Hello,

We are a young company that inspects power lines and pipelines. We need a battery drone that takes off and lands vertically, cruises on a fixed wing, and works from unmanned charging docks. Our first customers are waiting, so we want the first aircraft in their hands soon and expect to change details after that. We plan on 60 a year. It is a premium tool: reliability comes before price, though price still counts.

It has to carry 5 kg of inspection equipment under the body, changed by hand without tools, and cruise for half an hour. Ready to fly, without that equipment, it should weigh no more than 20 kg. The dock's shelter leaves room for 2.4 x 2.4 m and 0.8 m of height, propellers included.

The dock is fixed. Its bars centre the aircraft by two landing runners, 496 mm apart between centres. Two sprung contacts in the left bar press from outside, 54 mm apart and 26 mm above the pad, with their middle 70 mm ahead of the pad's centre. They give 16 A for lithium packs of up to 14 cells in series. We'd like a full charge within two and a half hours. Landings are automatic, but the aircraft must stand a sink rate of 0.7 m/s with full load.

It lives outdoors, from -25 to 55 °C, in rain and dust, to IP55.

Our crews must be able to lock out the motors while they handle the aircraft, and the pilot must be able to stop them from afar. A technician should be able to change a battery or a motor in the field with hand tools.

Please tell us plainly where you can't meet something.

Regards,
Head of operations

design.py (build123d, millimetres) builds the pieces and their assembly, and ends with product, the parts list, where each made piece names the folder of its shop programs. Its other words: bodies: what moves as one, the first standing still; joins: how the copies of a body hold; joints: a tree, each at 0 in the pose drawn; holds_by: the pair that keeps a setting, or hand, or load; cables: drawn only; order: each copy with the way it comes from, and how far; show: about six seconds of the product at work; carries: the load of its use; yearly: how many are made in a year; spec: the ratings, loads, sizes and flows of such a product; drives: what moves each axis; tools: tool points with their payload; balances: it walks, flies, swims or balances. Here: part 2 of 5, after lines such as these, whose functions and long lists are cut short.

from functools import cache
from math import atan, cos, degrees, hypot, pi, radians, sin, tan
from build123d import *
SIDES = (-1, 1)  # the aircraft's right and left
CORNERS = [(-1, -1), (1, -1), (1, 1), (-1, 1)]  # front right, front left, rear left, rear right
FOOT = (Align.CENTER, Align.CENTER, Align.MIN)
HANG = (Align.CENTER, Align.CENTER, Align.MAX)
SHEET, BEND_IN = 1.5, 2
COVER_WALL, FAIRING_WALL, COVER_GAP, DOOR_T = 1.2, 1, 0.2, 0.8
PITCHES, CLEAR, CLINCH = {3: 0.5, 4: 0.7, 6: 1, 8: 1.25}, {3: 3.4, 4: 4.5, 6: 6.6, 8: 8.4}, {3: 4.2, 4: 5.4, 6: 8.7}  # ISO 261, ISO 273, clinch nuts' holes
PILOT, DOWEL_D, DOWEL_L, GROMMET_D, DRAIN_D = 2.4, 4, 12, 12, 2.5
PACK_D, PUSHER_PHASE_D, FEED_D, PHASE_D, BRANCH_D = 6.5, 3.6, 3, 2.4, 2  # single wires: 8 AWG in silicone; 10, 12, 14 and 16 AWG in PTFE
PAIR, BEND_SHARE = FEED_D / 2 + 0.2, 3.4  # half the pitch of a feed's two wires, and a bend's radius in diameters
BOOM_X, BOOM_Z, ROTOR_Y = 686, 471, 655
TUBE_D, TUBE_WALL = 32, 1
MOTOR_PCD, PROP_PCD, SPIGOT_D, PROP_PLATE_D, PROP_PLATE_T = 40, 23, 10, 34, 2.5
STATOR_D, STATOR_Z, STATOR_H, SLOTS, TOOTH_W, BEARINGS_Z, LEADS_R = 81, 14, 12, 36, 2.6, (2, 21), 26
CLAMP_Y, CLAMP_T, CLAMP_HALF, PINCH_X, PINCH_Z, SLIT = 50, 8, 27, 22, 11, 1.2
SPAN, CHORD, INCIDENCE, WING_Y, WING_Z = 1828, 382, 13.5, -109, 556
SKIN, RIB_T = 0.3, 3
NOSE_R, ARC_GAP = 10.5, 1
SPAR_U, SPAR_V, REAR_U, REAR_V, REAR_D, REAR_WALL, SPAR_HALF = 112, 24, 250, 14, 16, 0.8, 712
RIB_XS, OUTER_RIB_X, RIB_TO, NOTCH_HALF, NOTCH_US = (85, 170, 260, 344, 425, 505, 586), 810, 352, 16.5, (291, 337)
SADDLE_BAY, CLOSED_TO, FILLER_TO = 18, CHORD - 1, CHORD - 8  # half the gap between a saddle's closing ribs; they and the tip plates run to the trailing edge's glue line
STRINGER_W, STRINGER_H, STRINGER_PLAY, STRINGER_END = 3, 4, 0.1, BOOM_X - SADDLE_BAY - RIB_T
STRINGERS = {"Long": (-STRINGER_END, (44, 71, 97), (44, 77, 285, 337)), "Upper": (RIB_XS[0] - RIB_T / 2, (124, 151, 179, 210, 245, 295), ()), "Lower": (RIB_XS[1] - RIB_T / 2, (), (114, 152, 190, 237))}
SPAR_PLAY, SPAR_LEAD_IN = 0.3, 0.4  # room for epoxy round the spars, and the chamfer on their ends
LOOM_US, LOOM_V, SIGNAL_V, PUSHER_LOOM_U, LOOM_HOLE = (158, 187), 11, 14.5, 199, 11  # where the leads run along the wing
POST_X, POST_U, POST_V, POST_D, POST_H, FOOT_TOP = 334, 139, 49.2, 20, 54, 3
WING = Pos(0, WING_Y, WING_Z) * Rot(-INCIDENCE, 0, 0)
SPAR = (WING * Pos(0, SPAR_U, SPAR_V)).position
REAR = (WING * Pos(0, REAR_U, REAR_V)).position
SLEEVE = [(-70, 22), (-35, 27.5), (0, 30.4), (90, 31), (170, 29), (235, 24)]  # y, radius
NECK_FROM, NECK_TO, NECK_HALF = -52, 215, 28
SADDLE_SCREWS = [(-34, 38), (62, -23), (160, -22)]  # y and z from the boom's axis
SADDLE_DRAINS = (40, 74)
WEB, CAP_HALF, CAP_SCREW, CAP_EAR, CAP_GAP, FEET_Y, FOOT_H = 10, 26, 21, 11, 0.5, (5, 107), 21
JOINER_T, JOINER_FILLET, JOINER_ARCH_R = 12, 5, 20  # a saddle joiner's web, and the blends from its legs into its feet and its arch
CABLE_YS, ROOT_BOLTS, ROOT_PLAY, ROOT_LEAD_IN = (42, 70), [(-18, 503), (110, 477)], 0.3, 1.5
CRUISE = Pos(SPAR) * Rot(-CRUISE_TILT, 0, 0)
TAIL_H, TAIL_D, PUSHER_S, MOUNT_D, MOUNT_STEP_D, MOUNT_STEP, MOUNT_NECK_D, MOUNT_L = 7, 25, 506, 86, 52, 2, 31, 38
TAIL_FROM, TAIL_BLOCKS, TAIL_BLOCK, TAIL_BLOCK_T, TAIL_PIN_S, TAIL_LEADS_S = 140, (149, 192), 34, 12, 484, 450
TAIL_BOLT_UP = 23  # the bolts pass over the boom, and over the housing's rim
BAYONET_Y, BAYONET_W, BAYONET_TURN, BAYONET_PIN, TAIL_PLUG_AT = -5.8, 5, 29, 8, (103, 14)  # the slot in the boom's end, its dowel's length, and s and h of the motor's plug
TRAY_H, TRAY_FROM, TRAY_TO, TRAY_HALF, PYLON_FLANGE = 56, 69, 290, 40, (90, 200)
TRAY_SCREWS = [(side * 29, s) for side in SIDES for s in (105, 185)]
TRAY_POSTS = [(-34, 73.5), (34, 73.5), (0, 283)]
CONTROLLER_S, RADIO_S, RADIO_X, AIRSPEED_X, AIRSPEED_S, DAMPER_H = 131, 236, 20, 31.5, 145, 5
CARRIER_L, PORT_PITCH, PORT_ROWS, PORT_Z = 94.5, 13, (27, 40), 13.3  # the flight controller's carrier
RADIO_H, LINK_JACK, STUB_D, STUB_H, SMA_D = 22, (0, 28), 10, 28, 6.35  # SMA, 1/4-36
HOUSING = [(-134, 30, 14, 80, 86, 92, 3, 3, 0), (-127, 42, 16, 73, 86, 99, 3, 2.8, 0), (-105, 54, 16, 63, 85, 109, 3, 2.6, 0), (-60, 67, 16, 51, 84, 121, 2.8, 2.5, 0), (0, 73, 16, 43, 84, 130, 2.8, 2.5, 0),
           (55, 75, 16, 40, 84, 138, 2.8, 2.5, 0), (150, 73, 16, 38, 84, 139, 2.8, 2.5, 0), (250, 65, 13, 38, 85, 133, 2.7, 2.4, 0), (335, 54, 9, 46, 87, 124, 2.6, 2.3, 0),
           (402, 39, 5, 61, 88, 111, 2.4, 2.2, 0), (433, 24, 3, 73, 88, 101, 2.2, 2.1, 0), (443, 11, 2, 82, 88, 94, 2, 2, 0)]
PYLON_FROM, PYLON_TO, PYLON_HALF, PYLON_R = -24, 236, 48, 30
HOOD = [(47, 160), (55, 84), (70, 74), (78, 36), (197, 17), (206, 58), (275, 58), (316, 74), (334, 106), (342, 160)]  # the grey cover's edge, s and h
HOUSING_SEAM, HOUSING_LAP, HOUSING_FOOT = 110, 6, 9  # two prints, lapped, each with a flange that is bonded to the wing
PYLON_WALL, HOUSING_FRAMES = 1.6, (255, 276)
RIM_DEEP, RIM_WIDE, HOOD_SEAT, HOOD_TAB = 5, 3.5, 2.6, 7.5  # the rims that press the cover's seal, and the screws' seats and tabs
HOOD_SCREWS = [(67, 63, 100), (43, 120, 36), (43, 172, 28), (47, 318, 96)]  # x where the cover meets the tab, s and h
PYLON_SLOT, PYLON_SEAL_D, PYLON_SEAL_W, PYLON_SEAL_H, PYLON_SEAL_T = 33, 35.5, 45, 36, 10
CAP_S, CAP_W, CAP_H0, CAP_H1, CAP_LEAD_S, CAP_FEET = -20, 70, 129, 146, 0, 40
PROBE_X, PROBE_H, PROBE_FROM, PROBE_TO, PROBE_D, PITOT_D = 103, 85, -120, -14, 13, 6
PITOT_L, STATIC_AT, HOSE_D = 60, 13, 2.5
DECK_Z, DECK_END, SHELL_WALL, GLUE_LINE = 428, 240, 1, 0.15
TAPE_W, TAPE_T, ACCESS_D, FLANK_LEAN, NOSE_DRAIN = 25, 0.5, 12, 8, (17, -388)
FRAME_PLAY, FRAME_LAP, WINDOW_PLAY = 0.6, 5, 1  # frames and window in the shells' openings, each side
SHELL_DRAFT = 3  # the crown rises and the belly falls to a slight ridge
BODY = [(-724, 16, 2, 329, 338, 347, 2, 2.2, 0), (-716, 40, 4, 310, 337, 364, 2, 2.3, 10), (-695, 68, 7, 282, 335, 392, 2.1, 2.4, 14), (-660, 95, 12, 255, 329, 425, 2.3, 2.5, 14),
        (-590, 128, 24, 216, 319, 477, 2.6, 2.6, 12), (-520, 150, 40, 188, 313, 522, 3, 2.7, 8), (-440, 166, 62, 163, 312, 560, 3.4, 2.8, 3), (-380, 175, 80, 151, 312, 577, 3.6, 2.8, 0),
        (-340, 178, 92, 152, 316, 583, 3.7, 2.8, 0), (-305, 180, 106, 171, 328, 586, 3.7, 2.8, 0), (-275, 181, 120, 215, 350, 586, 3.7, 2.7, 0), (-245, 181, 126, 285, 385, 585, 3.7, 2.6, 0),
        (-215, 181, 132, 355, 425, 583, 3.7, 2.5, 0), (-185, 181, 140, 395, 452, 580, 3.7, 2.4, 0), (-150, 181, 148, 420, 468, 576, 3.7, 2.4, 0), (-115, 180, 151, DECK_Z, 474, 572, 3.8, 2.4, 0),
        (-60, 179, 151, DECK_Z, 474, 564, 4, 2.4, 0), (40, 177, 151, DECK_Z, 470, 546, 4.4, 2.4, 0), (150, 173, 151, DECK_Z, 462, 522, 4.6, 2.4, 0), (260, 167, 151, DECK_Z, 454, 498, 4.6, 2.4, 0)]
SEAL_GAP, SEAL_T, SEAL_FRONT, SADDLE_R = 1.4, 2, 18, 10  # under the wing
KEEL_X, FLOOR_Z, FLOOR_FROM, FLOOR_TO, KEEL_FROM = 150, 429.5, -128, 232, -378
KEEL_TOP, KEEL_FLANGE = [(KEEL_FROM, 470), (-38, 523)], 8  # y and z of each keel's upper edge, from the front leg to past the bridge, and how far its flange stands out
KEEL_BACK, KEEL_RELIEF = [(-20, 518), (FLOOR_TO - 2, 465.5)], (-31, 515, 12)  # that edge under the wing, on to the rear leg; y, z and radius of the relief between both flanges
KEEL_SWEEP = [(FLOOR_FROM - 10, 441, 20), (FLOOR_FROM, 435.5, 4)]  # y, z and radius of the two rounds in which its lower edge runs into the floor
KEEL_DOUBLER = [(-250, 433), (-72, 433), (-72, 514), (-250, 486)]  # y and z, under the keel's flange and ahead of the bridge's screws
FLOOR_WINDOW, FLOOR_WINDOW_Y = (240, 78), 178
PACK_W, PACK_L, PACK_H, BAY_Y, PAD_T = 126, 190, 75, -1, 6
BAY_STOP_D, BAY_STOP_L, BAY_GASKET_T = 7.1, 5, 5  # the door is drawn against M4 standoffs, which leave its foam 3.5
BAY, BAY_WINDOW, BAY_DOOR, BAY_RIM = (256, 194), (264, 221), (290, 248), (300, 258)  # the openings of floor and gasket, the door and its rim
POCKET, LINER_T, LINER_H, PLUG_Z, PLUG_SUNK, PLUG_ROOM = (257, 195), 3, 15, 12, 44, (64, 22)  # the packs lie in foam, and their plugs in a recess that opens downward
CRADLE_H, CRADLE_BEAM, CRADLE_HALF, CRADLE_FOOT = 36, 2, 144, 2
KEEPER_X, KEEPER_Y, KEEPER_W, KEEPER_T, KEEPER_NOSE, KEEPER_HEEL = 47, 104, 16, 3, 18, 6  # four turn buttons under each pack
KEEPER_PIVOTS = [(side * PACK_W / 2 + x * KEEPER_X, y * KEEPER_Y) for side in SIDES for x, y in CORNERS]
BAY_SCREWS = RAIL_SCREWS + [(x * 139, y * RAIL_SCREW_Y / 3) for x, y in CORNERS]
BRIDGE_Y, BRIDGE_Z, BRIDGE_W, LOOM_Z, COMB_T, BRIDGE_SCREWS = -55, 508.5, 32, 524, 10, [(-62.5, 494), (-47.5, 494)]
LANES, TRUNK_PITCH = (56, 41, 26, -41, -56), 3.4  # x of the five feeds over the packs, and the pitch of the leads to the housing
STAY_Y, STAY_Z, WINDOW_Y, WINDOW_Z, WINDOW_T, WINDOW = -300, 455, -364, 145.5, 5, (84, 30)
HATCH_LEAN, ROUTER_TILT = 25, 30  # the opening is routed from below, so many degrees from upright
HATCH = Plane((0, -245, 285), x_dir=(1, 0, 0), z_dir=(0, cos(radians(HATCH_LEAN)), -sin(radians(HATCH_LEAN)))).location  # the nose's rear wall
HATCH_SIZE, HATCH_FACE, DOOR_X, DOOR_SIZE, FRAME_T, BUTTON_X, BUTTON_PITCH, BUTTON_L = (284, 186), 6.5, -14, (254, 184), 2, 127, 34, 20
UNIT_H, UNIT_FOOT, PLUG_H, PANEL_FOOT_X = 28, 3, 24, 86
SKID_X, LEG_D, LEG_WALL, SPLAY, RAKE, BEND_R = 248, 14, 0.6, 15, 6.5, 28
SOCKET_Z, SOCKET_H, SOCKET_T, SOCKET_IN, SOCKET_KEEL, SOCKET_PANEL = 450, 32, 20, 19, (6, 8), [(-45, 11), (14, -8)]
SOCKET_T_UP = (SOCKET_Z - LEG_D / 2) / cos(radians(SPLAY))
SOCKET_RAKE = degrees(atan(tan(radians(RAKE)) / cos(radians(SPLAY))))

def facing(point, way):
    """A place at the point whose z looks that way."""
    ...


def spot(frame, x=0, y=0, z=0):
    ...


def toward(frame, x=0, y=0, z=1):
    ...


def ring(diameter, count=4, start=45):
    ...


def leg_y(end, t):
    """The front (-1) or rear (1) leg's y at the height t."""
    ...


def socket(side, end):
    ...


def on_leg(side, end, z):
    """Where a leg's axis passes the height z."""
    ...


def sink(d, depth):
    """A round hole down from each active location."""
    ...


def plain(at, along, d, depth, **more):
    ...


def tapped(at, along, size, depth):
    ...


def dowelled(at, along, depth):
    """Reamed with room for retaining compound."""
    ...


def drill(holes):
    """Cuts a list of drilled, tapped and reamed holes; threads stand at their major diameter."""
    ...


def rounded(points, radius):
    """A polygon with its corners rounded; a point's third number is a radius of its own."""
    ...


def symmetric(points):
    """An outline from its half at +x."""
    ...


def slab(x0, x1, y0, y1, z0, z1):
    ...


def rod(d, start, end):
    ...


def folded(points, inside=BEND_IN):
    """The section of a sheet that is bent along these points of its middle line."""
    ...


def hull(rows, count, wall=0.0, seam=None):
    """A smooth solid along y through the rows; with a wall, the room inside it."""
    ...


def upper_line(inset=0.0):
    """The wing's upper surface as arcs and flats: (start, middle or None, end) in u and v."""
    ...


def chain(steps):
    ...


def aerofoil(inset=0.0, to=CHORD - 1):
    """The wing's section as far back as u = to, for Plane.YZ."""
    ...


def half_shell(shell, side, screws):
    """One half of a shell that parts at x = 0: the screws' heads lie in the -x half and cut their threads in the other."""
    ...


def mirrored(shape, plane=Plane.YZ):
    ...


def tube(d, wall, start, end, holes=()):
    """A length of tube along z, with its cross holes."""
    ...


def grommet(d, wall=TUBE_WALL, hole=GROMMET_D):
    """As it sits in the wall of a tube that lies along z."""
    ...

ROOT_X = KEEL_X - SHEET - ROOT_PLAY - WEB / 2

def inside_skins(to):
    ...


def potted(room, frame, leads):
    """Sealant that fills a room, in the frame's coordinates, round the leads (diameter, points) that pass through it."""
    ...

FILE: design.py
@cache
def stringer_seats(kind):
    """Places in u and v on the skins' inner faces, with y into the wing."""
    _, upper, lower = STRINGERS[kind]
    with BuildLine(mode=Mode.PRIVATE) as skin:
        chain(upper_line(SKIN))
    seats = [Pos(u, SKIN) for u in lower]
    for u in upper:
        edge = next(e for e in skin.edges() if e.bounding_box().min.X <= u <= e.bounding_box().max.X)
        point = edge.find_intersection_points(Axis((u, 0, 0), (0, 1, 0)))[0]
        way = edge.tangent_at(point)
        seats.append(Pos(point) * Rot(0, 0, 180 + degrees(atan(way.Y / way.X))))
    return seats


def stringer(kind):
    """Bonded along a skin, through the ribs' notches."""
    with BuildPart() as strip:
        Box(STRINGER_END - STRINGERS[kind][0], STRINGER_H, STRINGER_W, align=FOOT)
    return strip.part


def rib_outline(to):
    with BuildSketch() as shape:
        add(inside_skins(to))
        with Locations((SPAR_U, SPAR_V)):
            Circle((TUBE_D + SPAR_PLAY) / 2, mode=Mode.SUBTRACT)
        with Locations((REAR_U, REAR_V)):
            Circle((REAR_D + SPAR_PLAY) / 2, mode=Mode.SUBTRACT)
    return shape.sketch


def make_rib():
    seats = [seat for kind in STRINGERS for seat in stringer_seats(kind)]
    with BuildPart() as rib:
        with BuildSketch():
            add(rib_outline(RIB_TO))
            for window in ([(22, 9, 4), (89, 9), (89, 37), (55, 30), (22, 20, 4)], [(135, 9), (235, 9), (235, 28), (185, 37), (135, 40)], [(265, 9, 3), (300, 9, 2), (300, 14, 2), (278, 22), (265, 24, 3)]):
                add(rounded(window, 6), mode=Mode.SUBTRACT)
            with Locations(*seats):
                Rectangle(STRINGER_W + STRINGER_PLAY, 2 * STRINGER_H + STRINGER_PLAY, mode=Mode.SUBTRACT)
        extrude(amount=RIB_T)
    return rib.part


LOOM_HOLES = [(u, (LOOM_V + SIGNAL_V) / 2) for u in LOOM_US]


def make_outer_closing_rib():
    """Shuts the wing off from the saddle, which rain gets into.."""
    with BuildPart() as rib:
        extrude(rib_outline(CLOSED_TO), RIB_T, dir=(0, 0, 1))
    return rib.part


def make_inner_closing_rib():
    with BuildPart() as rib:
        add(make_outer_closing_rib())
        with Locations(*[(u, v, RIB_T) for u, v in LOOM_HOLES]):
            sink(LOOM_HOLE, RIB_T)
    return rib.part


def make_notch_filler():
    """Bonded between a saddle's closing ribs."""
    boom, d = WING.inverse() * Pos(0, 0, BOOM_Z), TUBE_D + 2 * COVER_GAP
    with BuildPart() as filler:
        extrude(Plane.YZ * inside_skins(FILLER_TO), SADDLE_BAY, both=True)
        split(bisect_by=Plane.XZ.offset(5 - NOTCH_US[0]), keep=Keep.BOTTOM)
        add([boom * rod(d, (0, 0, 0), (0, CHORD, 0)), boom * slab(-d / 2, d / 2, 0, CHORD, -d, 0)], mode=Mode.SUBTRACT)
        extrude(Plane.YZ * rounded([(NOTCH_US[0] - 6, 3), (NOTCH_US[1] - 5, 14), (NOTCH_US[1] - 5, 40), (NOTCH_US[0] - 6, 40)], 0), SADDLE_BAY, both=True, mode=Mode.SUBTRACT)
    return filler.part


def make_tip_plate():
    with BuildPart() as plate:
        extrude(inside_skins(CLOSED_TO), RIB_T, dir=(0, 0, 1))
    return plate.part


SPAR_HOLES = [plain((0, TUBE_D / 2, side * x), (0, -1, 0), DOWEL_D + 0.1, 5) for side in SIDES for x in (ROOT_X, BOOM_X)]


def spar(d, wall, holes=()):
    with BuildPart() as part:
        add(tube(d, wall, -SPAR_HALF, SPAR_HALF))
        chamfer([e for e in part.edges().filter_by(GeomType.CIRCLE) if e.radius > (d - wall) / 2], SPAR_LEAD_IN)
        drill(holes)
    return part.part


def make_main_spar():
    return spar(TUBE_D, TUBE_WALL, SPAR_HOLES)


def make_rear_spar():
    return spar(REAR_D, REAR_WALL)


def tube_cap_profile():
    with BuildSketch() as profile:
        Circle(TUBE_D / 2 + 3.5)
        RectangleRounded(2 * CAP_HALF, 2 * CAP_EAR, 1)
        fillet([v for v in profile.vertices() if abs(v.X) < CAP_SCREW], 2.1)
        Circle(TUBE_D / 2, mode=Mode.SUBTRACT)
        split(bisect_by=Plane.XZ.offset(-CAP_GAP), keep=Keep.BOTTOM)
    return profile.sketch


TUBE_CAP_HOLES = [*[plain((side * CAP_SCREW, CAP_GAP, 0), (0, 1, 0), CLEAR[4], CAP_EAR + 1) for side in SIDES], dowelled((0, TUBE_D / 2 + 3.5, 0), (0, -1, 0), 7)]


def make_tube_cap():
    """Draws a boom or the spar into its cradle."""
    with BuildPart() as cap:
        extrude(tube_cap_profile(), WEB / 2, both=True)
        drill(TUBE_CAP_HOLES)
    return cap.part


def spar_web(outline, windows):
    """A side view that cradles the main spar and holds the rear spar in an eye."""
    with BuildSketch() as web:
        add(rounded([(SPAR.Y + CAP_HALF, SPAR.Z - CAP_GAP, 1), (SPAR.Y - CAP_HALF, SPAR.Z - CAP_GAP, 1), *outline], 5))
        for y, z, d in windows:
            with Locations((y, z)):
                Circle(d / 2, mode=Mode.SUBTRACT)
        with Locations((SPAR.Y, SPAR.Z)):
            Circle(TUBE_D / 2, mode=Mode.SUBTRACT)
        with Locations((REAR.Y, REAR.Z)):
            Circle((REAR_D + SPAR_PLAY) / 2, mode=Mode.SUBTRACT)
    return web.sketch


EYE = [(REAR.Y + 9, REAR.Z - 12.5, 8), (REAR.Y + 13.5, REAR.Z + 9, 8)]
SPAR_CAP_HOLES = [tapped((0, SPAR.Y + side * CAP_SCREW, SPAR.Z - CAP_GAP), (0, 0, -1), 4, 10) for side in SIDES]
BOOM_CAP_HOLES = [tapped((side * CAP_SCREW, y, BOOM_Z + CAP_GAP), (0, 0, 1), 4, 10) for side in SIDES for y in FEET_Y]


def joiner_profile():
    (front, rear), sole, half = FEET_Y, BOOM_Z + CAP_GAP, WEB / 2
    return spar_web([(SPAR.Y - CAP_HALF, 534), (front - half, 508), (front - half, sole, 0), (front + half, sole, 0), (front + half, 516, JOINER_ARCH_R), (36, 541), (78, 536), (rear - half, 517), (rear - half, sole, 0), (rear + half, sole, 0),
                     (rear + half, 503), *EYE, (82, 546)], [(3, 525, 12), (116, 518, 14)])


def make_saddle_joiner():
    """Spar cradle above, two boom cradles below."""
    with BuildPart() as joiner:
        extrude(Plane.YZ * joiner_profile(), JOINER_T / 2, both=True)
        add([slab(-CAP_HALF, CAP_HALF, y - WEB / 2, y + WEB / 2, BOOM_Z + CAP_GAP, BOOM_Z + FOOT_H) for y in FEET_Y])
        fillet([joiner.edges().sort_by_distance((side * JOINER_T / 2, y, BOOM_Z + FOOT_H))[0] for side in SIDES for y in FEET_Y], JOINER_FILLET)
        add(rod(TUBE_D, (0, -20, BOOM_Z), (0, 130, BOOM_Z)), mode=Mode.SUBTRACT)
        drill(SPAR_CAP_HOLES + BOOM_CAP_HOLES)
    return joiner.part


ROOT_TOES = [(y, z - 8) for y, z in ROOT_BOLTS]


def root_mount_profile():
    (y0, z0), (y1, z1) = ROOT_TOES
    return spar_web([(SPAR.Y - CAP_HALF, 520), (y0 - 9, z0, 7), (y0 + 8, z0, 7), (14, 521), (38, 541), (78, 536), (100, 517), (y1 - 10, z1, 7), (y1 + 9, z1, 7), (y1 + 11, 497), *EYE, (82, 546)], [(-4, 521, 20), (115, 517, 18)])


def make_root_mount():
    """Hangs the keel from both spars by two M6 screws from outside."""
    with BuildPart() as mount:
        extrude(Plane.YZ * root_mount_profile(), WEB / 2, both=True)
        for y, z in ROOT_TOES:
            for side in SIDES:
                bevel = [(side * (WEB / 2 - ROOT_LEAD_IN - 1), z - 1), (side * (WEB / 2 + 1), z - 1), (side * (WEB / 2 + 1), z + ROOT_LEAD_IN + 1)]
                extrude(Plane.XZ.offset(-y) * rounded(bevel, 0), 12, both=True, mode=Mode.SUBTRACT)
        drill([*SPAR_CAP_HOLES, *[tapped((WEB / 2, y, z), (-1, 0, 0), 6, WEB) for y, z in ROOT_BOLTS]])
    return mount.part


def saddle_body(wall=0.0):
    """A sleeve round the boom and a neck up to the wing, about the boom's axis."""
    ends = [(r - wall, y + 3 * wall * ((k == 0) - (k == len(SLEEVE) - 1))) for k, (y, r) in enumerate(SLEEVE)]
    with BuildPart() as body:
        with BuildSketch():
            with BuildLine():
                Spline(*ends)
                Polyline(ends[-1], (0, ends[-1][1]), (0, ends[0][1]), ends[0])
            make_face()
        revolve(axis=Axis.Y)
        with BuildSketch(Plane.XY.offset(2)):
            half, front, rear = NECK_HALF - wall, FEET_Y[0] - 9, FEET_Y[1] + 9
            with BuildLine():
                for side in SIDES:
                    Line((side * half, front), (side * half, rear))
                    for y, tip in ((front, NECK_FROM + wall), (rear, NECK_TO - wall)):
                        Bezier((side * half, y), (side * half, (y + tip) / 2), (side * half / 2, tip), (side * 2, tip))
                for tip in (NECK_FROM + wall, NECK_TO - wall):
                    Line((-2, tip), (2, tip))
            make_face()
        extrude(amount=90)
    return body.part


@cache
def saddle_shell():
    with BuildPart() as room:
        add(saddle_body(FAIRING_WALL))
        add([slab(-40, 40, y - 4.7, y + 4.7, z + 4.7, z - (4.7 if z > 0 else 20)) for y, z in SADDLE_SCREWS], mode=Mode.SUBTRACT)
    with BuildPart() as shell:
        add(saddle_body())
        add(room.part, mode=Mode.SUBTRACT)
        add(rod(TUBE_D, (0, -80, 0), (0, 250, 0)), mode=Mode.SUBTRACT)
        add([rod(DRAIN_D, (0, y, 0), (0, y, -40)) for y in SADDLE_DRAINS], mode=Mode.SUBTRACT)
        split(bisect_by=Plane(Pos(0, 0, -BOOM_Z) * WING).offset(-COVER_GAP), keep=Keep.BOTTOM)
    return shell.part


def make_right_saddle_fairing():
    return mirrored(half_shell(saddle_shell(), 1, SADDLE_SCREWS))


def make_left_saddle_fairing():
    return mirrored(half_shell(saddle_shell(), -1, SADDLE_SCREWS))


@cache
def wing_body():
    with BuildPart() as wing:
        extrude(Plane.YZ * aerofoil(), 100, both=True)
        add(slab(-100, 100, 20, CHORD - 2, -40, 0.2))
    return wing.part


def make_antenna_foot():
    with BuildPart() as foot:
        with Locations((0, 0, -1)):
            Cone(15, POST_D / 2 + 1, FOOT_TOP + 1, align=FOOT)
        Cylinder(3.3, 10, mode=Mode.SUBTRACT)
        add(Pos(0, -POST_U, -POST_V) * wing_body(), mode=Mode.SUBTRACT)
    return foot.part


def make_antenna():
    with BuildPart() as antenna:
        Cylinder(POST_D / 2, POST_H, align=FOOT)
        fillet(antenna.edges().sort_by(Axis.Z)[-1], 2)
        Cylinder(SMA_D / 2, 7.5, align=FOOT, mode=Mode.SUBTRACT)
    return antenna.part


def make_antenna_jack():
    """SMA bulkhead jack, 1/4-36."""
    with BuildPart() as jack:
        Cylinder(SMA_D / 2, 10, align=FOOT)
        with BuildSketch():
            RegularPolygon(4, 6, major_radius=False)
        extrude(amount=-2)
        Cylinder(2, 8, align=HANG)
    return jack.part


# ---------------------------------------------------------------- Pylon, tail boom and housing

REAR_IN_CRUISE = (CRUISE.inverse() * Pos(REAR)).position
PYLON_X = TAIL_BLOCK / 2
SLEEVE_WALL = 2


@cache
def make_left_pylon_plate():
    """Bears on both spars, against their sleeves."""
    (front, rear), top = PYLON_FLANGE, TRAY_H - SHEET - BEND_IN
    with BuildPart() as plate:
        with BuildSketch(Plane.YZ.offset(PYLON_X)):
            add(rounded([(-21, -21, 18), (150, -31, 10), (206, -16), (206, 40), (rear, top - 6, 0), (rear, top, 0), (front, top, 0), (front, top - 2, 0), (36, top - 2), (0, 21), (-21, 21, 18)], 5))
            Circle((TUBE_D + SPAR_PLAY) / 2, mode=Mode.SUBTRACT)
            with Locations((REAR_IN_CRUISE.Y, REAR_IN_CRUISE.Z)):
                Circle((REAR_D + SPAR_PLAY) / 2, mode=Mode.SUBTRACT)
            for window in ([(28, -12), (82, -15), (82, 45), (42, 45), (28, 30)], [(159, -17), (182, -12), (182, 38), (159, 38)]):
                add(rounded(window, 6), mode=Mode.SUBTRACT)
            with Locations(*[(s, TAIL_H + TAIL_BOLT_UP) for s in TAIL_BLOCKS]):
                Circle(CLEAR[4] / 2, mode=Mode.SUBTRACT)
        extrude(amount=SHEET)
        extrude(Plane.XZ.offset(-front) * folded([(PYLON_X + SHEET / 2, top - 1), (PYLON_X + SHEET / 2, TRAY_H - SHEET / 2), (34.5, TRAY_H - SHEET / 2)]), rear - front, dir=(0, 1, 0))
        with Locations(*[(x, s, TRAY_H) for x, s in TRAY_SCREWS if x > 0]):
            sink(CLINCH[3], SHEET)
    return plate.part


def make_right_pylon_plate():
    return mirrored(make_left_pylon_plate())


def make_main_sleeve():
    """Bonded on the spar."""
    return tube(TUBE_D + SPAR_PLAY + 2 * SLEEVE_WALL, SLEEVE_WALL, -PYLON_X, PYLON_X)


def make_rear_sleeve():
    return tube(REAR_D + SPAR_PLAY + 2 * SLEEVE_WALL, SLEEVE_WALL, -PYLON_X, PYLON_X)


TAIL_BLOCK_HOLES = [plain((TAIL_BLOCK / 2, -TAIL_BOLT_UP, 0), (-1, 0, 0), CLEAR[4], TAIL_BLOCK + 2), dowelled((TAIL_BLOCK / 2, 0, 0), (-1, 0, 0), 8)]
TAIL_BLOCK_BORE, TAIL_BLOCK_TOP = TAIL_D + 0.06, TAIL_BOLT_UP + 6


def tail_block_profile():
    return rounded(symmetric([(TAIL_BLOCK / 2, -TAIL_BLOCK_TOP, 2), (TAIL_BLOCK / 2, TAIL_D / 2 + 3.5)]), 9)


def make_tail_block():
    """A slit clamp that stays in the pylon."""
    with BuildPart() as block:
        with BuildSketch():
            add(tail_block_profile())
            Circle(TAIL_BLOCK_BORE / 2, mode=Mode.SUBTRACT)
        extrude(amount=TAIL_BLOCK_T / 2, both=True)
        chamfer([e for e in block.edges().filter_by(GeomType.CIRCLE) if e.radius > 10], 1)
        add(slab(-SLIT / 2, SLIT / 2, -TAIL_BLOCK_TOP, 0, -TAIL_BLOCK_T, TAIL_BLOCK_T), mode=Mode.SUBTRACT)
        drill(TAIL_BLOCK_HOLES)
    return block.part


# Along the tail boom, z is s and +y its underside
TAIL_TO = PUSHER_S - 5
TAIL_HOLES = [plain((0, TAIL_D / 2, TAIL_LEADS_S), (0, -1, 0), GROMMET_D, 9), plain((0, -TAIL_D / 2, TAIL_PIN_S), (0, 1, 0), DOWEL_D + 0.1, 5)]


def bayonet_slot():
    """In the tail boom's front end.."""
    with BuildSketch(Plane.YZ) as slot:
        with Locations((BAYONET_Y, TAIL_FROM)):
            SlotCenterToCenter(2 * (TAIL_BLOCKS[0] - TAIL_FROM), BAYONET_W, rotation=90)
        with Locations((BAYONET_Y / 2, TAIL_BLOCKS[0])):
            SlotCenterToCenter(-BAYONET_Y, DOWEL_D + 0.1)
    return slot.sketch


def make_tail_boom():
    """With both clamps slack and the motor's plug pulled, it turns off the dowel and slides out aft; the pusher's torque turns it the other way."""
    with BuildPart() as boom:
        add(tube(TAIL_D, TUBE_WALL, TAIL_FROM, TAIL_TO, TAIL_HOLES))
        extrude(bayonet_slot(), TAIL_D, mode=Mode.SUBTRACT)
    return boom.part


def make_tail_grommet():
    return grommet(TAIL_D)


def make_tail_seal():
    """Sealant in the tail boom's grommet, round the motor's three leads."""
    with BuildPart() as room:
        add(tube(TAIL_D + 2, TUBE_WALL + 2, -10, 10))
        add(rod(GROMMET_D - 2, (0, 0, 0), (0, -TAIL_D, 0)), mode=Mode.INTERSECT)
    return potted(room.part, TAIL_GROMMET, [(PUSHER_PHASE_D, points) for points in tail_leads()])


def make_pylon_seal():
    """Goes all round the tail boom, and fills the pylon's slot under it.."""
    with BuildPart() as seal:
        with BuildSketch():
            add(rounded(symmetric([(PYLON_SEAL_D / 2, 0, 0), (PYLON_SEAL_W / 2, 14), (PYLON_SEAL_W / 2, PYLON_SEAL_H)]), 1))
            Circle(PYLON_SEAL_D / 2)
            Circle(TAIL_D / 2 - 0.5, mode=Mode.SUBTRACT)
        extrude(amount=PYLON_SEAL_T)
    return seal.part


MOUNT_BORE, MOUNT_HOLE, MOUNT_RIM = TAIL_D + 0.1, 20, 3
MOUNT_T = MOUNT_RIM + MOUNT_STEP
MOUNT_HOLES = [*[plain((x, y, 0), (0, 0, -1), CLEAR[4], MOUNT_T + 1.6) for x, y in ring(MOTOR_PCD)], plain((0, LEADS_R, 0), (0, 0, -1), 11, MOUNT_T + 4), dowelled((0, -MOUNT_NECK_D / 2, TAIL_PIN_S - PUSHER_S), (0, 1, 0), 7)]


def make_pusher_mount():
    """The firewall: z = 0 is the motor's face, and the socket takes the tail boom."""
    bore, neck = MOUNT_BORE / 2, MOUNT_NECK_D / 2
    with BuildPart() as mount:
        revolve(Plane.XZ * rounded([(MOUNT_HOLE / 2, 0), (MOUNT_HOLE / 2, TAIL_TO - PUSHER_S), (bore, TAIL_TO - PUSHER_S), (bore, 0.5 - MOUNT_L), (bore + 0.5, -MOUNT_L), (neck - 1, -MOUNT_L), (neck, 1 - MOUNT_L), (neck, -MOUNT_T, 0.5),
                                    (MOUNT_STEP_D / 2, -MOUNT_T), (MOUNT_STEP_D / 2, -MOUNT_RIM, 0.5), (MOUNT_D / 2 - 1, -MOUNT_RIM), (MOUNT_D / 2, 1 - MOUNT_RIM), (MOUNT_D / 2, 0)], 0))
        drill(MOUNT_HOLES)
    return mount.part


def pylon_plan(inset):
    with BuildSketch(Plane((0, (PYLON_FROM + PYLON_TO) / 2, -35 - inset))) as plan:
        RectangleRounded(2 * (PYLON_HALF - inset), PYLON_TO - PYLON_FROM - 2 * inset, PYLON_R - inset)
    return plan.sketch


@cache
def housing_hull(wall=0.0):
    return hull(HOUSING, 22, wall)


@cache
def housing_body(wall=0.0, pylon_wall=0.0):
    """The pod, its pylon, and the plinth that rises to the cap."""
    with BuildPart() as body:
        add(housing_hull(wall))
        extrude(pylon_plan(pylon_wall), 105)
        for s, h, width, length, radius in ((CAP_S - 17, 93, 98, 166, 24), (CAP_S, CAP_H0 - wall, CAP_W + 6, CAP_W + 6, 10)):
            with BuildSketch(Plane((0, s, h))):
                RectangleRounded(width - 2 * wall, length - 4 * wall, radius - wall)
        loft(ruled=True)
        add(slab(-CAP_W / 2 - 0.5 - wall, CAP_W / 2 + 0.5 + wall, CAP_S - 20, CAP_S + CAP_W / 2 + 0.5 + wall, CAP_H0 - wall, 160), mode=Mode.SUBTRACT)
        for side in SIDES:  # a recess in each cheek
            add(slab(side * (63 - wall), side * 80, -52 - wall, -40 + wall, 70 - wall, 96 + wall), mode=Mode.SUBTRACT)
        add(slab(-38 - wall, 38 + wall, -140, -124 + wall, 82 - wall, 89 + wall), mode=Mode.SUBTRACT)  # the slot across the nose
    return body.part


@cache
def housing_shell():
    wing = CRUISE.inverse() * WING * wing_body()
    with BuildPart() as room:
        add(housing_body(COVER_WALL, PYLON_WALL))
        add(Pos(0, 0, PYLON_WALL) * wing - slab(HOUSING_FOOT - PYLON_HALF, PYLON_HALF - HOUSING_FOOT, -150, 300, -100, 100), mode=Mode.SUBTRACT)
    with BuildPart() as shell:
        add(housing_body())
        add([room.part, wing], mode=Mode.SUBTRACT)
    return shell.part


def across(points, grow=0.0):
    """A prism through the housing from side to side."""
    with BuildPart() as prism:
        with BuildSketch(Plane.YZ):
            add(rounded(points, 0))
            if grow:
                offset(amount=grow, kind=Kind.INTERSECTION)
        extrude(amount=120, both=True)
    return prism.part


@cache
def under_skin():
    """The pod and its pylon, as far out as the middle of their wall."""
    with BuildPart() as body:
        add(housing_hull(COVER_WALL / 2))
        extrude(pylon_plan(COVER_WALL / 2), 105)
    return body.part

@cache
def hood_band(outside, inside):
    """A rim inside the housing's wall, between two distances from the cover's edge."""
    with BuildPart() as band:
        add(under_skin())
        add(across(HOOD, outside), mode=Mode.INTERSECT)
        add([across(HOOD, inside), hull(HOUSING[3:10], 12, RIM_DEEP)], mode=Mode.SUBTRACT)
        extrude(pylon_plan(RIM_DEEP), 110, mode=Mode.SUBTRACT)
    return band.part


def make_cover_seal():
    """One loop of foam tape on the housing's rim."""
    return hood_band(SEAL_GAP / 2, SEAL_GAP / 2 - SEAL_T)


def tail_stiffeners():
    """A thicker wall round the pylon, and two keels and two frames inside the housing's overhang.."""
    with BuildPart() as ribs:
        extrude(pylon_plan(COVER_WALL / 2), TRAY_H + 33)
        extrude(pylon_plan(RIM_DEEP), TRAY_H + 40, mode=Mode.SUBTRACT)
        split(bisect_by=Plane.XZ.offset(2 * HOUSING_LAP - HOUSING_SEAM), keep=Keep.BOTTOM)
        add(CRUISE.inverse() * WING * wing_body(), mode=Mode.SUBTRACT)
        add([housing_hull(COVER_WALL / 2) & slab(side * 14, side * 17, PYLON_TO - 2, 345, 30, TRAY_H - 2) for side in SIDES])
        add([housing_hull(COVER_WALL / 2) & slab(-60, 60, s - 2, s + 2, 30, TRAY_H - 1) for s in HOUSING_FRAMES])
    return ribs.part


def hood_tabs():
    """A tab for each screw of the cover: ahead, up from the pylon's wall, and behind.."""
    front, *middle, rear = HOOD_SCREWS
    with BuildPart() as tabs:
        for side in SIDES:
            for (x, s, h), root, way in ((front, front[1] - 16, 1), (rear, rear[1] + 18, -1)):
                add([slab(side * (x - HOOD_TAB), side * (x - COVER_GAP), root, s + way * 4.5, h - 4.5, h + 4.5), slab(side * (x - HOOD_TAB), side * 80, root, root + way * 3.5, h - 4.5, h + 4.5) & under_skin()])
            for x, s, h in middle:
                add([slab(side * (x - HOOD_TAB), side * (x - COVER_GAP), s - 4.5, s + 4.5, h - 16, h + 4.5), slab(side * (x - HOOD_TAB), side * (PYLON_HALF - 1), s - 4.5, s + 4.5, h - 16, h - 10)])
        add([rod(PILOT, (-80, s, h), (80, s, h)) for _, s, h in HOOD_SCREWS], mode=Mode.SUBTRACT)
    return tabs.part


@cache
def open_housing():
    """The housing without its cover."""
    with BuildPart() as housing:
        add([housing_shell(), tail_stiffeners()])
        add(hood_band(SEAL_GAP / 2 + RIM_WIDE, 0))
        add(across(HOOD, SEAL_GAP / 2), mode=Mode.SUBTRACT)
        add(hood_tabs())
    return housing.part


def ahead_of_lap(gap=0.0):
    """Parts the housing's nose from its base, with a half lap in the pylon's wall."""
    x, s = PYLON_HALF - 2 - gap, HOUSING_SEAM + gap
    with BuildPart() as ahead:
        extrude(rounded(symmetric([(120, -150), (120, s), (x, s), (x, s - HOUSING_LAP)]), 0), 170, both=True)
    return ahead.part


def make_housing_nose():
    with BuildPart() as nose:
        add(open_housing())
        add(ahead_of_lap(), mode=Mode.INTERSECT)
        for side in SIDES:
            with BuildSketch(Plane((side * 70.5, PROBE_TO - 14, PROBE_H), x_dir=(0, 1, 0), z_dir=(side, 0, 0))):  # the probe's arm
                SlotOverall(22, 9)
            extrude(amount=PROBE_X - 70.5)
            with BuildSketch(Plane.XY.offset(PROBE_H)):
                add(Pos(side * PROBE_X, 0) * rounded([(0, PROBE_FROM + 16), (4.5, PROBE_FROM + 16), (PROBE_D / 2, PROBE_FROM + 26), (PROBE_D / 2, PROBE_TO, 5), (0, PROBE_TO)], 0))
            revolve(axis=Axis((side * PROBE_X, 0, PROBE_H), (0, 1, 0)))
            add([rod(d, (side * PROBE_X, s, PROBE_H), (side * PROBE_X, PROBE_TO - 10, PROBE_H)) for d, s in ((PITOT_D + 0.2, PROBE_FROM), (9, PROBE_FROM + PITOT_L))], mode=Mode.SUBTRACT)
            add(slab(side * 60, side * (PROBE_X + 1), PROBE_TO - 22, PROBE_TO - 11, PROBE_H - 2, PROBE_H + 2), mode=Mode.SUBTRACT)
        for x, s in TRAY_POSTS[:2]:
            add([rod(8, (x, s, 25), (x, s, TRAY_H)), slab(x, x / abs(x) * (PYLON_HALF - 1), s - 2, s + 2, 26, 35)])
            add(rod(PILOT, (x, s, TRAY_H - 10), (x, s, TRAY_H)), mode=Mode.SUBTRACT)
        add(rod(8, (0, CAP_LEAD_S, CAP_H0 - 5), (0, CAP_LEAD_S, CAP_H0 + 5)), mode=Mode.SUBTRACT)
    return nose.part


def make_housing_base():
    with BuildPart() as base:
        add(open_housing())
        add(ahead_of_lap(GLUE_LINE), mode=Mode.SUBTRACT)
        add([rod(PYLON_SLOT, (0, PYLON_TO - 8, TAIL_H), (0, PYLON_TO + 8, TAIL_H)), slab(-PYLON_SLOT / 2, PYLON_SLOT / 2, PYLON_TO - 8, PYLON_TO + 8, TAIL_H, -40)], mode=Mode.SUBTRACT)
        x, s = TRAY_POSTS[2]
        add(rod(8, (x, s, 41.2), (x, s, TRAY_H)))
        add(rod(PILOT, (x, s, TRAY_H - 10), (x, s, TRAY_H)), mode=Mode.SUBTRACT)
    return base.part


def make_housing_cover():
    with BuildPart() as cover:
        add(housing_shell())
        add(hood_band(0, -SEAL_GAP / 2 - RIM_WIDE))
        add([rod(10, (side * x, s, h), (side * 80, s, h)) & under_skin() for side in SIDES for x, s, h in HOOD_SCREWS])
        add(across(HOOD, -SEAL_GAP / 2), mode=Mode.INTERSECT)
        add([rod(3.2, (-90, s, h), (90, s, h)) for _, s, h in HOOD_SCREWS], mode=Mode.SUBTRACT)
        add([rod(6.2, (side * (x + HOOD_SEAT), s, h), (side * 90, s, h)) for side in SIDES for x, s, h in HOOD_SCREWS], mode=Mode.SUBTRACT)
    return cover.part


def make_antenna_cap():
    with BuildPart() as cap:
        with BuildSketch():
            RectangleRounded(CAP_W, CAP_W, 8)
        extrude(amount=CAP_H1 - CAP_H0)
        fillet(cap.edges().group_by(Axis.Z)[-1], 4)
        offset(amount=-COVER_WALL, openings=cap.faces().sort_by(Axis.Z)[0])
        for x, y in CORNERS:  # feet on the plinth's flanks
            add(slab(x * (CAP_W / 2 - 1), x * (CAP_W / 2 + 7), y * CAP_FEET / 2 - 5, y * CAP_FEET / 2 + 5, -7, 2) - Pos(0, -CAP_S, -CAP_H0) * housing_body())
    return cap.part


def make_avionics_tray():
    with BuildPart() as tray:
        with BuildSketch():
            with Locations((0, (TRAY_FROM + TRAY_TO) / 2)):
                RectangleRounded(2 * TRAY_HALF, TRAY_TO - TRAY_FROM, 4)
            with Locations((0, CONTROLLER_S)):
                RectangleRounded(44, 60, 8, mode=Mode.SUBTRACT)
            with Locations(*[(side * RADIO_X, RADIO_S) for side in SIDES]):
                RectangleRounded(20, 52, 8, mode=Mode.SUBTRACT)
            with Locations(*TRAY_SCREWS, *TRAY_POSTS):
                Circle(CLEAR[3] / 2, mode=Mode.SUBTRACT)
        extrude(amount=SHEET)
    return tray.part


def pad(width, length, thickness, radius=2):
    with BuildPart() as part:
        with BuildSketch():
            RectangleRounded(width, length, radius)
        extrude(amount=thickness)
    return part.part


def make_damper():
    return pad(14, 14, DAMPER_H)


def make_flight_controller():
    """A 38.4 cube with three inertial units on its 94.5 x 44.3 carrier; the motors' outputs are in its front end."""
    with BuildPart() as unit:
        add(pad(44.3, CARRIER_L, 17.3, 4))
        with Locations((0, 0, 9.3)):
            add(pad(38.4, 38.4, 22, 3))
        with Locations(*[(0, end * row, PORT_Z) for end in SIDES for row in PORT_ROWS]):
            with GridLocations(PORT_PITCH, 0, 3, 1):
                Box(10, 9, 5, align=FOOT, mode=Mode.SUBTRACT)
    return unit.part


def finned(width, length, height, holes=()):
    """A sealed box with cooling ribs on top; where it has holes, its corners are cut down to feet."""
    with BuildPart() as unit:
        add(pad(width, length, height - 3, 3))
        with GridLocations(6, 0, int(width / 6) - 2, 1):
            Box(2, length - 16, height, align=FOOT)
        for x, y in holes:
            with Locations((x, y, UNIT_FOOT)):
                Box(10.2, 10.2, height, align=FOOT, mode=Mode.SUBTRACT)
                sink(CLEAR[3], UNIT_FOOT)
    return unit.part


def make_radio():
    """The RTK receiver and the data link have cases of one size."""
    return finned(36, 70, RADIO_H)


def make_data_link():
    """One SMA jack stands on it; the other is in its underside, with the supply and Ethernet."""
    with BuildPart() as unit:
        add(make_radio())
        with Locations((*LINK_JACK, RADIO_H - 3)):
            Cylinder(STUB_D / 2 + 2, 3, align=FOOT, mode=Mode.SUBTRACT)
            Cylinder(SMA_D / 2, 7, align=FOOT)
    return unit.part


def make_stub_antenna():
    """Stands under the plastic of the housing or the nose.."""
    with BuildPart() as antenna:
        Cylinder(STUB_D / 2, STUB_H, align=FOOT)
        fillet(antenna.edges().sort_by(Axis.Z)[-1], 2)
        Cylinder(SMA_D / 2, 7.5, align=FOOT, mode=Mode.SUBTRACT)
    return antenna.part


def make_compass():
    return pad(60, 60, 13, 12)


def make_airspeed_sensor():
    return pad(14, 30, 12)


def make_pitot_tube():
    """Total pressure at the tip, static pressure from a hole in each side."""
    with BuildPart() as pitot:
        Cylinder(PITOT_D / 2, PITOT_L, align=FOOT)
        fillet(pitot.edges().sort_by(Axis.Z)[0], 1.8)
        add([rod(1.6, (0, 0, 0), (0, 0, PITOT_L)), rod(0.8, (-3, 1.9, STATIC_AT), (3, 1.9, STATIC_AT)), rod(1, (0, 1.9, STATIC_AT - 1), (0, 1.9, PITOT_L))], mode=Mode.SUBTRACT)
    return pitot.part


# ---------------------------------------------------------------- Fuselage

@cache
def body_half(wall=0.0):
    """The left half of the fuselage; its room runs a little past the seam."""
    return hull(BODY, 36, wall, -6 if wall else 0)


SADDLE_FLAT = NOSE_R - (NOSE_R + SEAL_GAP - SADDLE_R) * tan(radians(45 - INCIDENCE / 2))  # where the seat's flat begins


def wing_saddle(grow=0.0, to=CHORD):
    """What the wing takes out of the shell's top, as far back as u = to; its front stands upright."""
    radius, seat = SADDLE_R + grow, -SEAL_GAP - grow
    corner = SADDLE_FLAT - radius * tan(radians(45 - INCIDENCE / 2))
    with BuildPart() as saddle:
        extrude(Plane.YZ * rounded([(corner, seat, radius), (to, seat), (to, 80), (corner - (80 - seat) * tan(radians(INCIDENCE)), 80)], 0), 200, both=True)
    return WING * saddle.part


FRONT_LEG_SLOT = (236, 318)  # heights between which the front leg passes the skin


def front_leg_slot():
    """An oval in the shell's side, drawn on Plane.YZ."""
    low, high = (on_leg(1, -1, z) for z in FRONT_LEG_SLOT)
    half = hypot(high.Y - low.Y, high.Z - low.Z) / 2
    oval = rounded([(0, -half - 16, 4), (7.6, -half + 8), (7.6, half - 14), (0, half + 20, 3.5), (-7.6, half - 14), (-7.6, -half + 8)], 30)
    return Pos((low.Y + high.Y) / 2, (low.Z + high.Z) / 2) * Rot(0, 0, SOCKET_RAKE) * oval


def belly_openings():
    """Battery bay, window and the rear leg's hole, seen from below.."""
    leg = on_leg(1, 1, DECK_Z)
    return [Pos(0, BAY_Y) * rounded([(x * BAY_RIM[0] / 2, y * BAY_RIM[1] / 2) for x, y in CORNERS], 10), Pos(0, WINDOW_Y) * rounded([(x * WINDOW[0] / 2, y * WINDOW[1] / 2) for x, y in CORNERS], 8),
            Pos(leg.X, leg.Y) * Face(Wire.make_circle(8.5))]


FRAME_WAY = toward(Rot(ROUTER_TILT, 0, 0), z=-1)
SPIGOT_WAY = toward(HATCH.inverse(), *FRAME_WAY)


def hatch_opening():
    return rounded([(x * HATCH_SIZE[0] / 2, y * HATCH_SIZE[1] / 2) for x, y in CORNERS], 12)


LEG_ACCESS = [(leg_y(end, SOCKET_T_UP), SOCKET_Z) for end in SIDES]
ACCESS = ROOT_BOLTS + LEG_ACCESS  # y and z of the holes for a driver, to the wing's and the legs' screws


def on_flank(side, y, z):
    """A place on the shell's side, whose z looks outward."""
    point, normal = max(body_half().find_intersection_points(Axis((0, y, z), (1, 0, 0))), key=lambda hit: hit[0].X)
    return facing((side * point.X, y, z), (side * normal.X, normal.Y, normal.Z))


def make_access_plug():
    """A blind grommet over a wing screw."""
    r = ACCESS_D / 2
    return turned([(0, 0.7), (r, 0.6), (r + 1.5, 0.2), (r + 1.5, 0), (r + 0.1, 0), (r + 0.1, -SHELL_WALL - 0.2), (r + 0.6, -SHELL_WALL - 0.2), (r - 0.6, -3.5), (r - 1.6, -3.5), (r - 1.6, -0.8), (0, -0.8)])


def in_flank(side, y, z):
    """A place on the shell's side, whose z lies along an access hole, and whose x is the way the face leans."""
    place = on_flank(side, y, z)
    return Plane(place.position, x_dir=(0, toward(place).Y, toward(place).Z), z_dir=(side, 0, 0)).location


def make_access_filler():
    """Sealant over a leg's screw, struck off flush and painted over.."""
    with BuildPart() as filler:
        Cylinder(ACCESS_D / 2, ACCESS_D)
        Box(2 * ACCESS_D, 2 * ACCESS_D, SHELL_WALL + 1, rotation=(0, FLANK_LEAN, 0), align=HANG, mode=Mode.INTERSECT)
    return filler.part


@cache
def make_left_shell():
    bay, window, leg = belly_openings()
    with BuildPart() as shell:
        add(body_half())
        add(body_half(SHELL_WALL), mode=Mode.SUBTRACT)
        add(slab(GLUE_LINE / 2, 200, -750, DECK_END - GLUE_LINE / 2, 100, 600), mode=Mode.INTERSECT)
        add(wing_saddle(), mode=Mode.SUBTRACT)
        for opening, z in ((bay, DECK_Z), (window, 150), (leg, DECK_Z)):
            extrude(Pos(0, 0, z) * opening, 20, both=True, mode=Mode.SUBTRACT)
        extrude(HATCH * hatch_opening(), 20, dir=FRAME_WAY, both=True, mode=Mode.SUBTRACT)
        extrude(Plane.YZ.offset(175) * front_leg_slot(), 20, both=True, mode=Mode.SUBTRACT)
        add([*[rod(ACCESS_D, (160, y, z), (190, y, z)) for y, z in ACCESS], rod(DRAIN_D, (*NOSE_DRAIN, 140), (*NOSE_DRAIN, 160))], mode=Mode.SUBTRACT)
    return shell.part


def make_right_shell():
    return mirrored(make_left_shell())


def make_seat_rim():
    """Bonded under the crown."""
    with BuildPart() as rim:
        add(wing_saddle(FRAME_T, SEAL_FRONT))
        add(wing_saddle(), mode=Mode.SUBTRACT)
        add(body_half(SHELL_WALL), mode=Mode.INTERSECT)
        split(bisect_by=Plane.YZ)
        mirror(about=Plane.YZ)
    return rim.part


def seam_tape(side_view):
    """Glass tape, laid in the open left half and cured over a former."""
    with BuildPart() as tape:
        extrude(Plane.YZ * rounded(side_view, 0), TAPE_W / 2, dir=(1, 0, 0))
        add(body_half(SHELL_WALL), mode=Mode.INTERSECT)
        add(body_half(SHELL_WALL + TAPE_T), mode=Mode.SUBTRACT)
        mirror(about=Plane.YZ)
    return tape.part


def make_seam_tape():
    """From the window round the nose to the wing's seat."""
    return seam_tape([(-750, 100), (WINDOW_Y - 20, 100), (WINDOW_Y - 20, 500), (WING_Y - 12, 500), (WING_Y - 12, 600), (-750, 600)])


def make_chin_tape():
    """From the window to the door."""
    top = spot(HATCH, y=HATCH_SIZE[1] / 2).Z - 7
    return seam_tape([(WINDOW_Y + 20, 100), (WING_Y, 100), (WING_Y, top), (WINDOW_Y + 20, top)])


def make_throat_tape():
    """From the door to the battery bay."""
    foot, end = spot(HATCH, y=-HATCH_SIZE[1] / 2).Z + 3, BAY_Y - BAY_RIM[1] / 2 - 3
    return seam_tape([(STAY_Y, foot), (end, foot), (end, DECK_Z), (STAY_Y, DECK_Z)])


def make_belly_tape():
    """From the battery bay to the deck's end."""
    start = BAY_Y + BAY_RIM[1] / 2 + 3
    return seam_tape([(start, 400), (DECK_END - 2, 400), (DECK_END - 2, DECK_Z), (start, DECK_Z)])


def round_the_body(shape):
    """What of a symmetric shape lies outside the fuselage."""
    with BuildPart() as part:
        add(shape)
        split(bisect_by=Plane.YZ)
        add(body_half(), mode=Mode.SUBTRACT)
        mirror(about=Plane.YZ)
    return part.part


def leg_rod(end):
    return rod(LEG_D, on_leg(1, end, 150), on_leg(1, end, 460))


@cache
def make_left_front_bead():
    """Sealant in the slot round the front leg.."""
    with BuildPart() as bead:
        extrude(Plane.YZ.offset(175) * front_leg_slot(), 20, both=True)
        add(body_half(), mode=Mode.INTERSECT)
        add([body_half(SHELL_WALL + 2), leg_rod(-1)], mode=Mode.SUBTRACT)
    return bead.part


def make_right_front_bead():
    return mirrored(make_left_front_bead())


def make_left_rear_bead():
    """Sealant round the rear leg, from the belly up to the floor.."""
    with BuildPart() as bead:
        extrude(Pos(0, 0, FLOOR_Z) * belly_openings()[2], 2.5, dir=(0, 0, -1))
        add(leg_rod(1), mode=Mode.SUBTRACT)
    return bead.part


def make_right_rear_bead():
    return mirrored(make_left_rear_bead())


def make_deck_end():
    """Closes the deck under the wing's trailing edge, and rests on the floor.."""
    edge = section(body_half(), Plane.XZ.offset(-DECK_END))
    with BuildPart() as cap:
        extrude(edge, COVER_WALL, dir=(0, 1, 0))
        mirror(about=Plane.YZ)
        add(slab(-110, 110, FLOOR_TO - 10, DECK_END, FLOOR_Z + SHEET, FLOOR_Z + SHEET + 2.5))
        add([slab(x - 1, x + 1, FLOOR_TO - 4, DECK_END, FLOOR_Z + SHEET + 1, 466) for x in (-100, -35, 35, 100)])
        add(slab(-150, 150, DECK_END - 8, DECK_END, 465, 480))
        split(bisect_by=Plane(WING).offset(-SEAL_GAP), keep=Keep.BOTTOM)
    return cap.part


@cache
def make_left_stay():
    """Bonds the nose's side to the keel's arm.."""
    with BuildPart() as stay:
        with BuildSketch(Plane((KEEL_X, STAY_Y, STAY_Z), x_dir=(0, 1, 0), z_dir=(1, 0, 0))):
            RectangleRounded(60, 30, 6)
            with GridLocations(28, 0, 2, 1):
                RectangleRounded(24, 22, 3, mode=Mode.SUBTRACT)
        extrude(amount=40)
        add(body_half(SHELL_WALL), mode=Mode.INTERSECT)
    return stay.part


def make_right_stay():
    return mirrored(make_left_stay())


def make_bay_rim():
    """Goes in from below once the shells are closed, laps their belly, and joins them to the floor round the battery door.."""
    ridge = DECK_Z - 151 * tan(radians(SHELL_DRAFT)) - 4
    with BuildPart() as rim:
        x, y = (v / 2 + FRAME_LAP for v in BAY_RIM)
        flange = extrude(Pos(0, BAY_Y, FLOOR_Z) * rounded(symmetric([(x, 22 - y, 3), (x, y)]), 14), -20, mode=Mode.PRIVATE)
        add(round_the_body(flange))
        with BuildSketch(Plane((0, BAY_Y, FLOOR_Z))):
            RectangleRounded(BAY_RIM[0] - 2 * FRAME_PLAY, BAY_RIM[1] - 2 * FRAME_PLAY, 10)
        extrude(amount=-20)
        with BuildSketch(Plane((0, BAY_Y, FLOOR_Z))):
            RectangleRounded(BAY_DOOR[0] + 1, BAY_DOOR[1] + 1, 7)
        extrude(amount=-20, mode=Mode.SUBTRACT)
        extrude(Plane.XZ * rounded([(0, ridge), (160, ridge + 160 * tan(radians(SHELL_DRAFT))), (160, 400), (-160, 400), (-160, ridge + 160 * tan(radians(SHELL_DRAFT)))], 0), 150, both=True, mode=Mode.SUBTRACT)
    return rim.part


def make_wing_seal():
    """Foam between the deck's rim and the wing."""
    outer, inner = [(141, NOSE_R, 0), (141, 12, 0), (153, 48), (163, 100), (168, 160), (170, 220), (169, 361)], [(151, 351), (151, 86), (128, SEAL_FRONT + 2)]
    with BuildPart() as seal:
        with BuildSketch():
            add(rounded(symmetric(outer), 3))
            add(rounded(symmetric(inner), 3), mode=Mode.SUBTRACT)
        extrude(amount=SEAL_T)
        revolve(seal.faces().sort_by(Axis.Y)[0], Axis((0, NOSE_R, NOSE_R + SEAL_T), (-1, 0, 0)), 90)
    return seal.part


def keel_holes():
    """Diameter and (y, z) of the holes in each keel."""
    sockets = [spot(socket(1, end), 0, side * SOCKET_KEEL[0], SOCKET_KEEL[1]) for side, end in CORNERS] + [socket(1, end).position for end in SIDES]
    return [(CLEAR[6], ROOT_BOLTS), (CLEAR[4], BRIDGE_SCREWS + [(p.Y, p.Z) for p in sockets]), (44, [(-110, 474), (36, 471)]), (36, [(-170, 472)]), (28, [(-225, 466), (-30, 463), (81, 462)]), (20, [(160, 459)])]


def make_chassis():
    """Floor, front lip and both keels from one sheet."""
    low, keel, floor, lip = FLOOR_Z + SHEET + BEND_IN, KEEL_X - SHEET / 2, FLOOR_Z + SHEET / 2, FLOOR_FROM - 3 - BEND_IN - SHEET / 2
    with BuildPart() as chassis:
        extrude(Plane.XZ.offset(-FLOOR_FROM) * folded([(-keel, low + 1), (-keel, floor), (keel, floor), (keel, low + 1)]), FLOOR_TO - FLOOR_FROM, dir=(0, 1, 0))
        extrude(Plane.YZ * folded([(FLOOR_FROM + 1, floor), (lip, floor), (lip, FLOOR_Z + 12)]), KEEL_X - 12, both=True)
        with BuildSketch(Plane.YZ.offset(KEEL_X - SHEET), Plane.YZ.offset(-KEEL_X)):
            add(rounded([(FLOOR_FROM, low, 0), (FLOOR_TO, low, 0), (FLOOR_TO, 460), (*KEEL_BACK[1], 0), (*KEEL_BACK[0], 0), KEEL_RELIEF, (*KEEL_TOP[1], 0), (*KEEL_TOP[0], 0), (KEEL_FROM, low + 3), *KEEL_SWEEP], 5))
            for d, points in keel_holes():
                with Locations(*points):
                    Circle(d / 2, mode=Mode.SUBTRACT)
        extrude(amount=SHEET)
        for ends in (KEEL_TOP, KEEL_BACK):
            front, rear = (Vector(0, y, z) for y, z in ends)
            edge, rise = Plane(rear, x_dir=(1, 0, 0), z_dir=front - rear), BEND_IN + SHEET / 2
            for side in SIDES:
                extrude(edge * folded([(side * keel, -1), (side * keel, rise), (side * (KEEL_X + KEEL_FLANGE), rise)]), (front - rear).length, dir=edge.z_dir)
        with BuildSketch(Plane.XY.offset(FLOOR_Z)):
            with Locations((0, BAY_Y)):
                RectangleRounded(*BAY, 4)
                with Locations(*BAY_SCREWS):
                    Circle(BAY_STOP_D / 2)
                with Locations(*KEEPER_PIVOTS):
                    Circle(CLEAR[4] / 2)
            with Locations((0, FLOOR_WINDOW_Y)):
                RectangleRounded(*FLOOR_WINDOW, 14)
            with Locations(*[(on_leg(side, 1, floor).X, on_leg(side, 1, floor).Y) for side in SIDES]):
                Circle(8)
        extrude(amount=SHEET, mode=Mode.SUBTRACT)
    return chassis.part


def make_keel_doubler():
    """Bonded outside a keel, from the root of its front arm to past the 28 mm hole."""
    with BuildPart() as doubler:
        extrude(Plane.YZ * rounded(KEEL_DOUBLER, 6), SHEET, dir=(1, 0, 0))
    return doubler.part


def make_bridge():
    """Ties the keels and holds the packs down.."""
    end, web, side = KEEL_X - 1.5 * SHEET, BRIDGE_Z + SHEET / 2, BRIDGE_W / 2 + BEND_IN + SHEET / 2
    with BuildPart() as bridge:
        extrude(Plane.XZ * folded([(-end, 486), (-end, web), (end, web), (end, 486)]), BRIDGE_W / 2, both=True)
        extrude(Plane.YZ * folded([(-side, BRIDGE_Z + 11), (-side, web), (side, web), (side, BRIDGE_Z + 11)]), 135, both=True)
        add([rod(CLINCH[4], (-KEEL_X, y - BRIDGE_Y, z), (KEEL_X, y - BRIDGE_Y, z)) for y, z in BRIDGE_SCREWS], mode=Mode.SUBTRACT)
        with BuildSketch(Plane.XY.offset(BRIDGE_Z)):
            with GridLocations(196, 0, 2, 1):
                SlotOverall(56, 18)
        extrude(amount=SHEET, mode=Mode.SUBTRACT)
    return bridge.part


def make_cable_comb():
    """Stands on the bridge, and grips the looms on their way over the packs.."""
    with BuildPart() as comb:
        with BuildSketch():
            add(rounded(symmetric([(LANES[0] + 10, BRIDGE_Z + SHEET - LOOM_Z), (LANES[0] + 10, 10)]), 2))
            SlotOverall(7 * TRUNK_PITCH + 1, 3.6, mode=Mode.SUBTRACT)
            with Locations(*[(x, 0) for x in LANES]):
                SlotOverall(4 * PAIR, 2 * PAIR, mode=Mode.SUBTRACT)
            with Locations(*[(x, 5) for x in (0, *LANES)]):
                Rectangle(2, 10, mode=Mode.SUBTRACT)
        extrude(amount=COMB_T)
    return comb.part


def make_battery_pad():
    return pad(2 * PACK_W - 8, BRIDGE_W - 2, PAD_T)


def door(size, thickness, screws, d, radius=6.5, window=None):
    with BuildPart() as plate:
        with BuildSketch():
            RectangleRounded(*size, radius)
            if window:
                RectangleRounded(*window, 4, mode=Mode.SUBTRACT)
            with Locations(*screws):
                Circle(d / 2, mode=Mode.SUBTRACT)
        extrude(amount=thickness)
    return plate.part


def make_battery_door():
    """With two drains."""
    with BuildPart() as plate:
        add(door(BAY_DOOR, DOOR_T, BAY_SCREWS, CLEAR[4]))
        with Locations(*[(side * PACK_W, 0, DOOR_T) for side in SIDES]):
            sink(DRAIN_D, DOOR_T)
    return plate.part


def make_battery_gasket():
    return door(BAY_DOOR, BAY_GASKET_T, BAY_SCREWS, BAY_STOP_D + 0.1, window=BAY_WINDOW)


def make_battery_cradle():
    """Stands on the floor round the packs. Its front and rear walls are beams from keel to keel, and hold the keepers' nuts."""
    (x, y), band = (v / 2 for v in POCKET), CRADLE_H - LINER_H
    with BuildPart() as cradle:
        extrude(Plane.XZ.offset(-y) * rounded(symmetric([(CRADLE_HALF, 0), (CRADLE_HALF, 14), (x + 3, CRADLE_H)]), 0), CRADLE_BEAM, dir=(0, 1, 0))
        add([slab(-CRADLE_HALF, CRADLE_HALF, y, y + 7, 0, COVER_WALL), slab(-x, x, y, y + 5, CRADLE_H - CRADLE_BEAM, CRADLE_H)])
        for at, _ in KEEPER_PIVOTS[::2]:
            extrude(Plane.YZ.offset(at) * rounded([(y, 0), (KEEPER_Y + 5, 0), (KEEPER_Y + 5, 6), (y, 24)], 0), 6, both=True)
            with BuildSketch(Plane((at, KEEPER_Y, CRADLE_FOOT))):
                RegularPolygon(3.65, 6, major_radius=False)  # ISO 10511 M4
            extrude(amount=CRADLE_H, mode=Mode.SUBTRACT)
            add(rod(CLEAR[4], (at, KEEPER_Y, 0), (at, KEEPER_Y, CRADLE_FOOT)), mode=Mode.SUBTRACT)
        mirror(about=Plane.XZ)
        with BuildSketch(Plane.YZ.offset(x), Plane.YZ.offset(-x - COVER_WALL)):
            with Locations((0, CRADLE_H / 2)):
                Rectangle(2 * y, CRADLE_H)
            with Locations(*[(k * 62, band / 2 + 1) for k in (-1, 0, 1)]):
                SlotOverall(54, band - 6, mode=Mode.SUBTRACT)
        extrude(amount=COVER_WALL)
        add([slab(side * PACK_W / 2 - 18, side * PACK_W / 2 + 18, -y, -y - CRADLE_BEAM, COVER_WALL, band) for side in SIDES], mode=Mode.SUBTRACT)
    return cradle.part


KEEPER_HOLES = [plain((0, 0, KEEPER_T), (0, 0, -1), CLEAR[4], KEEPER_T + 2, countersink=8.96)]  # ISO 10642 M4


def make_pack_keeper(drilled=True):
    """Its screw clamps it to the floor, and so draws the pack up against the pad."""
    with BuildPart() as keeper:
        extrude(rounded(symmetric([(KEEPER_W / 2, -KEEPER_HEEL), (KEEPER_W / 2, KEEPER_NOSE)]), 4), KEEPER_T)
        drill(KEEPER_HOLES if drilled else [])
    return keeper.part
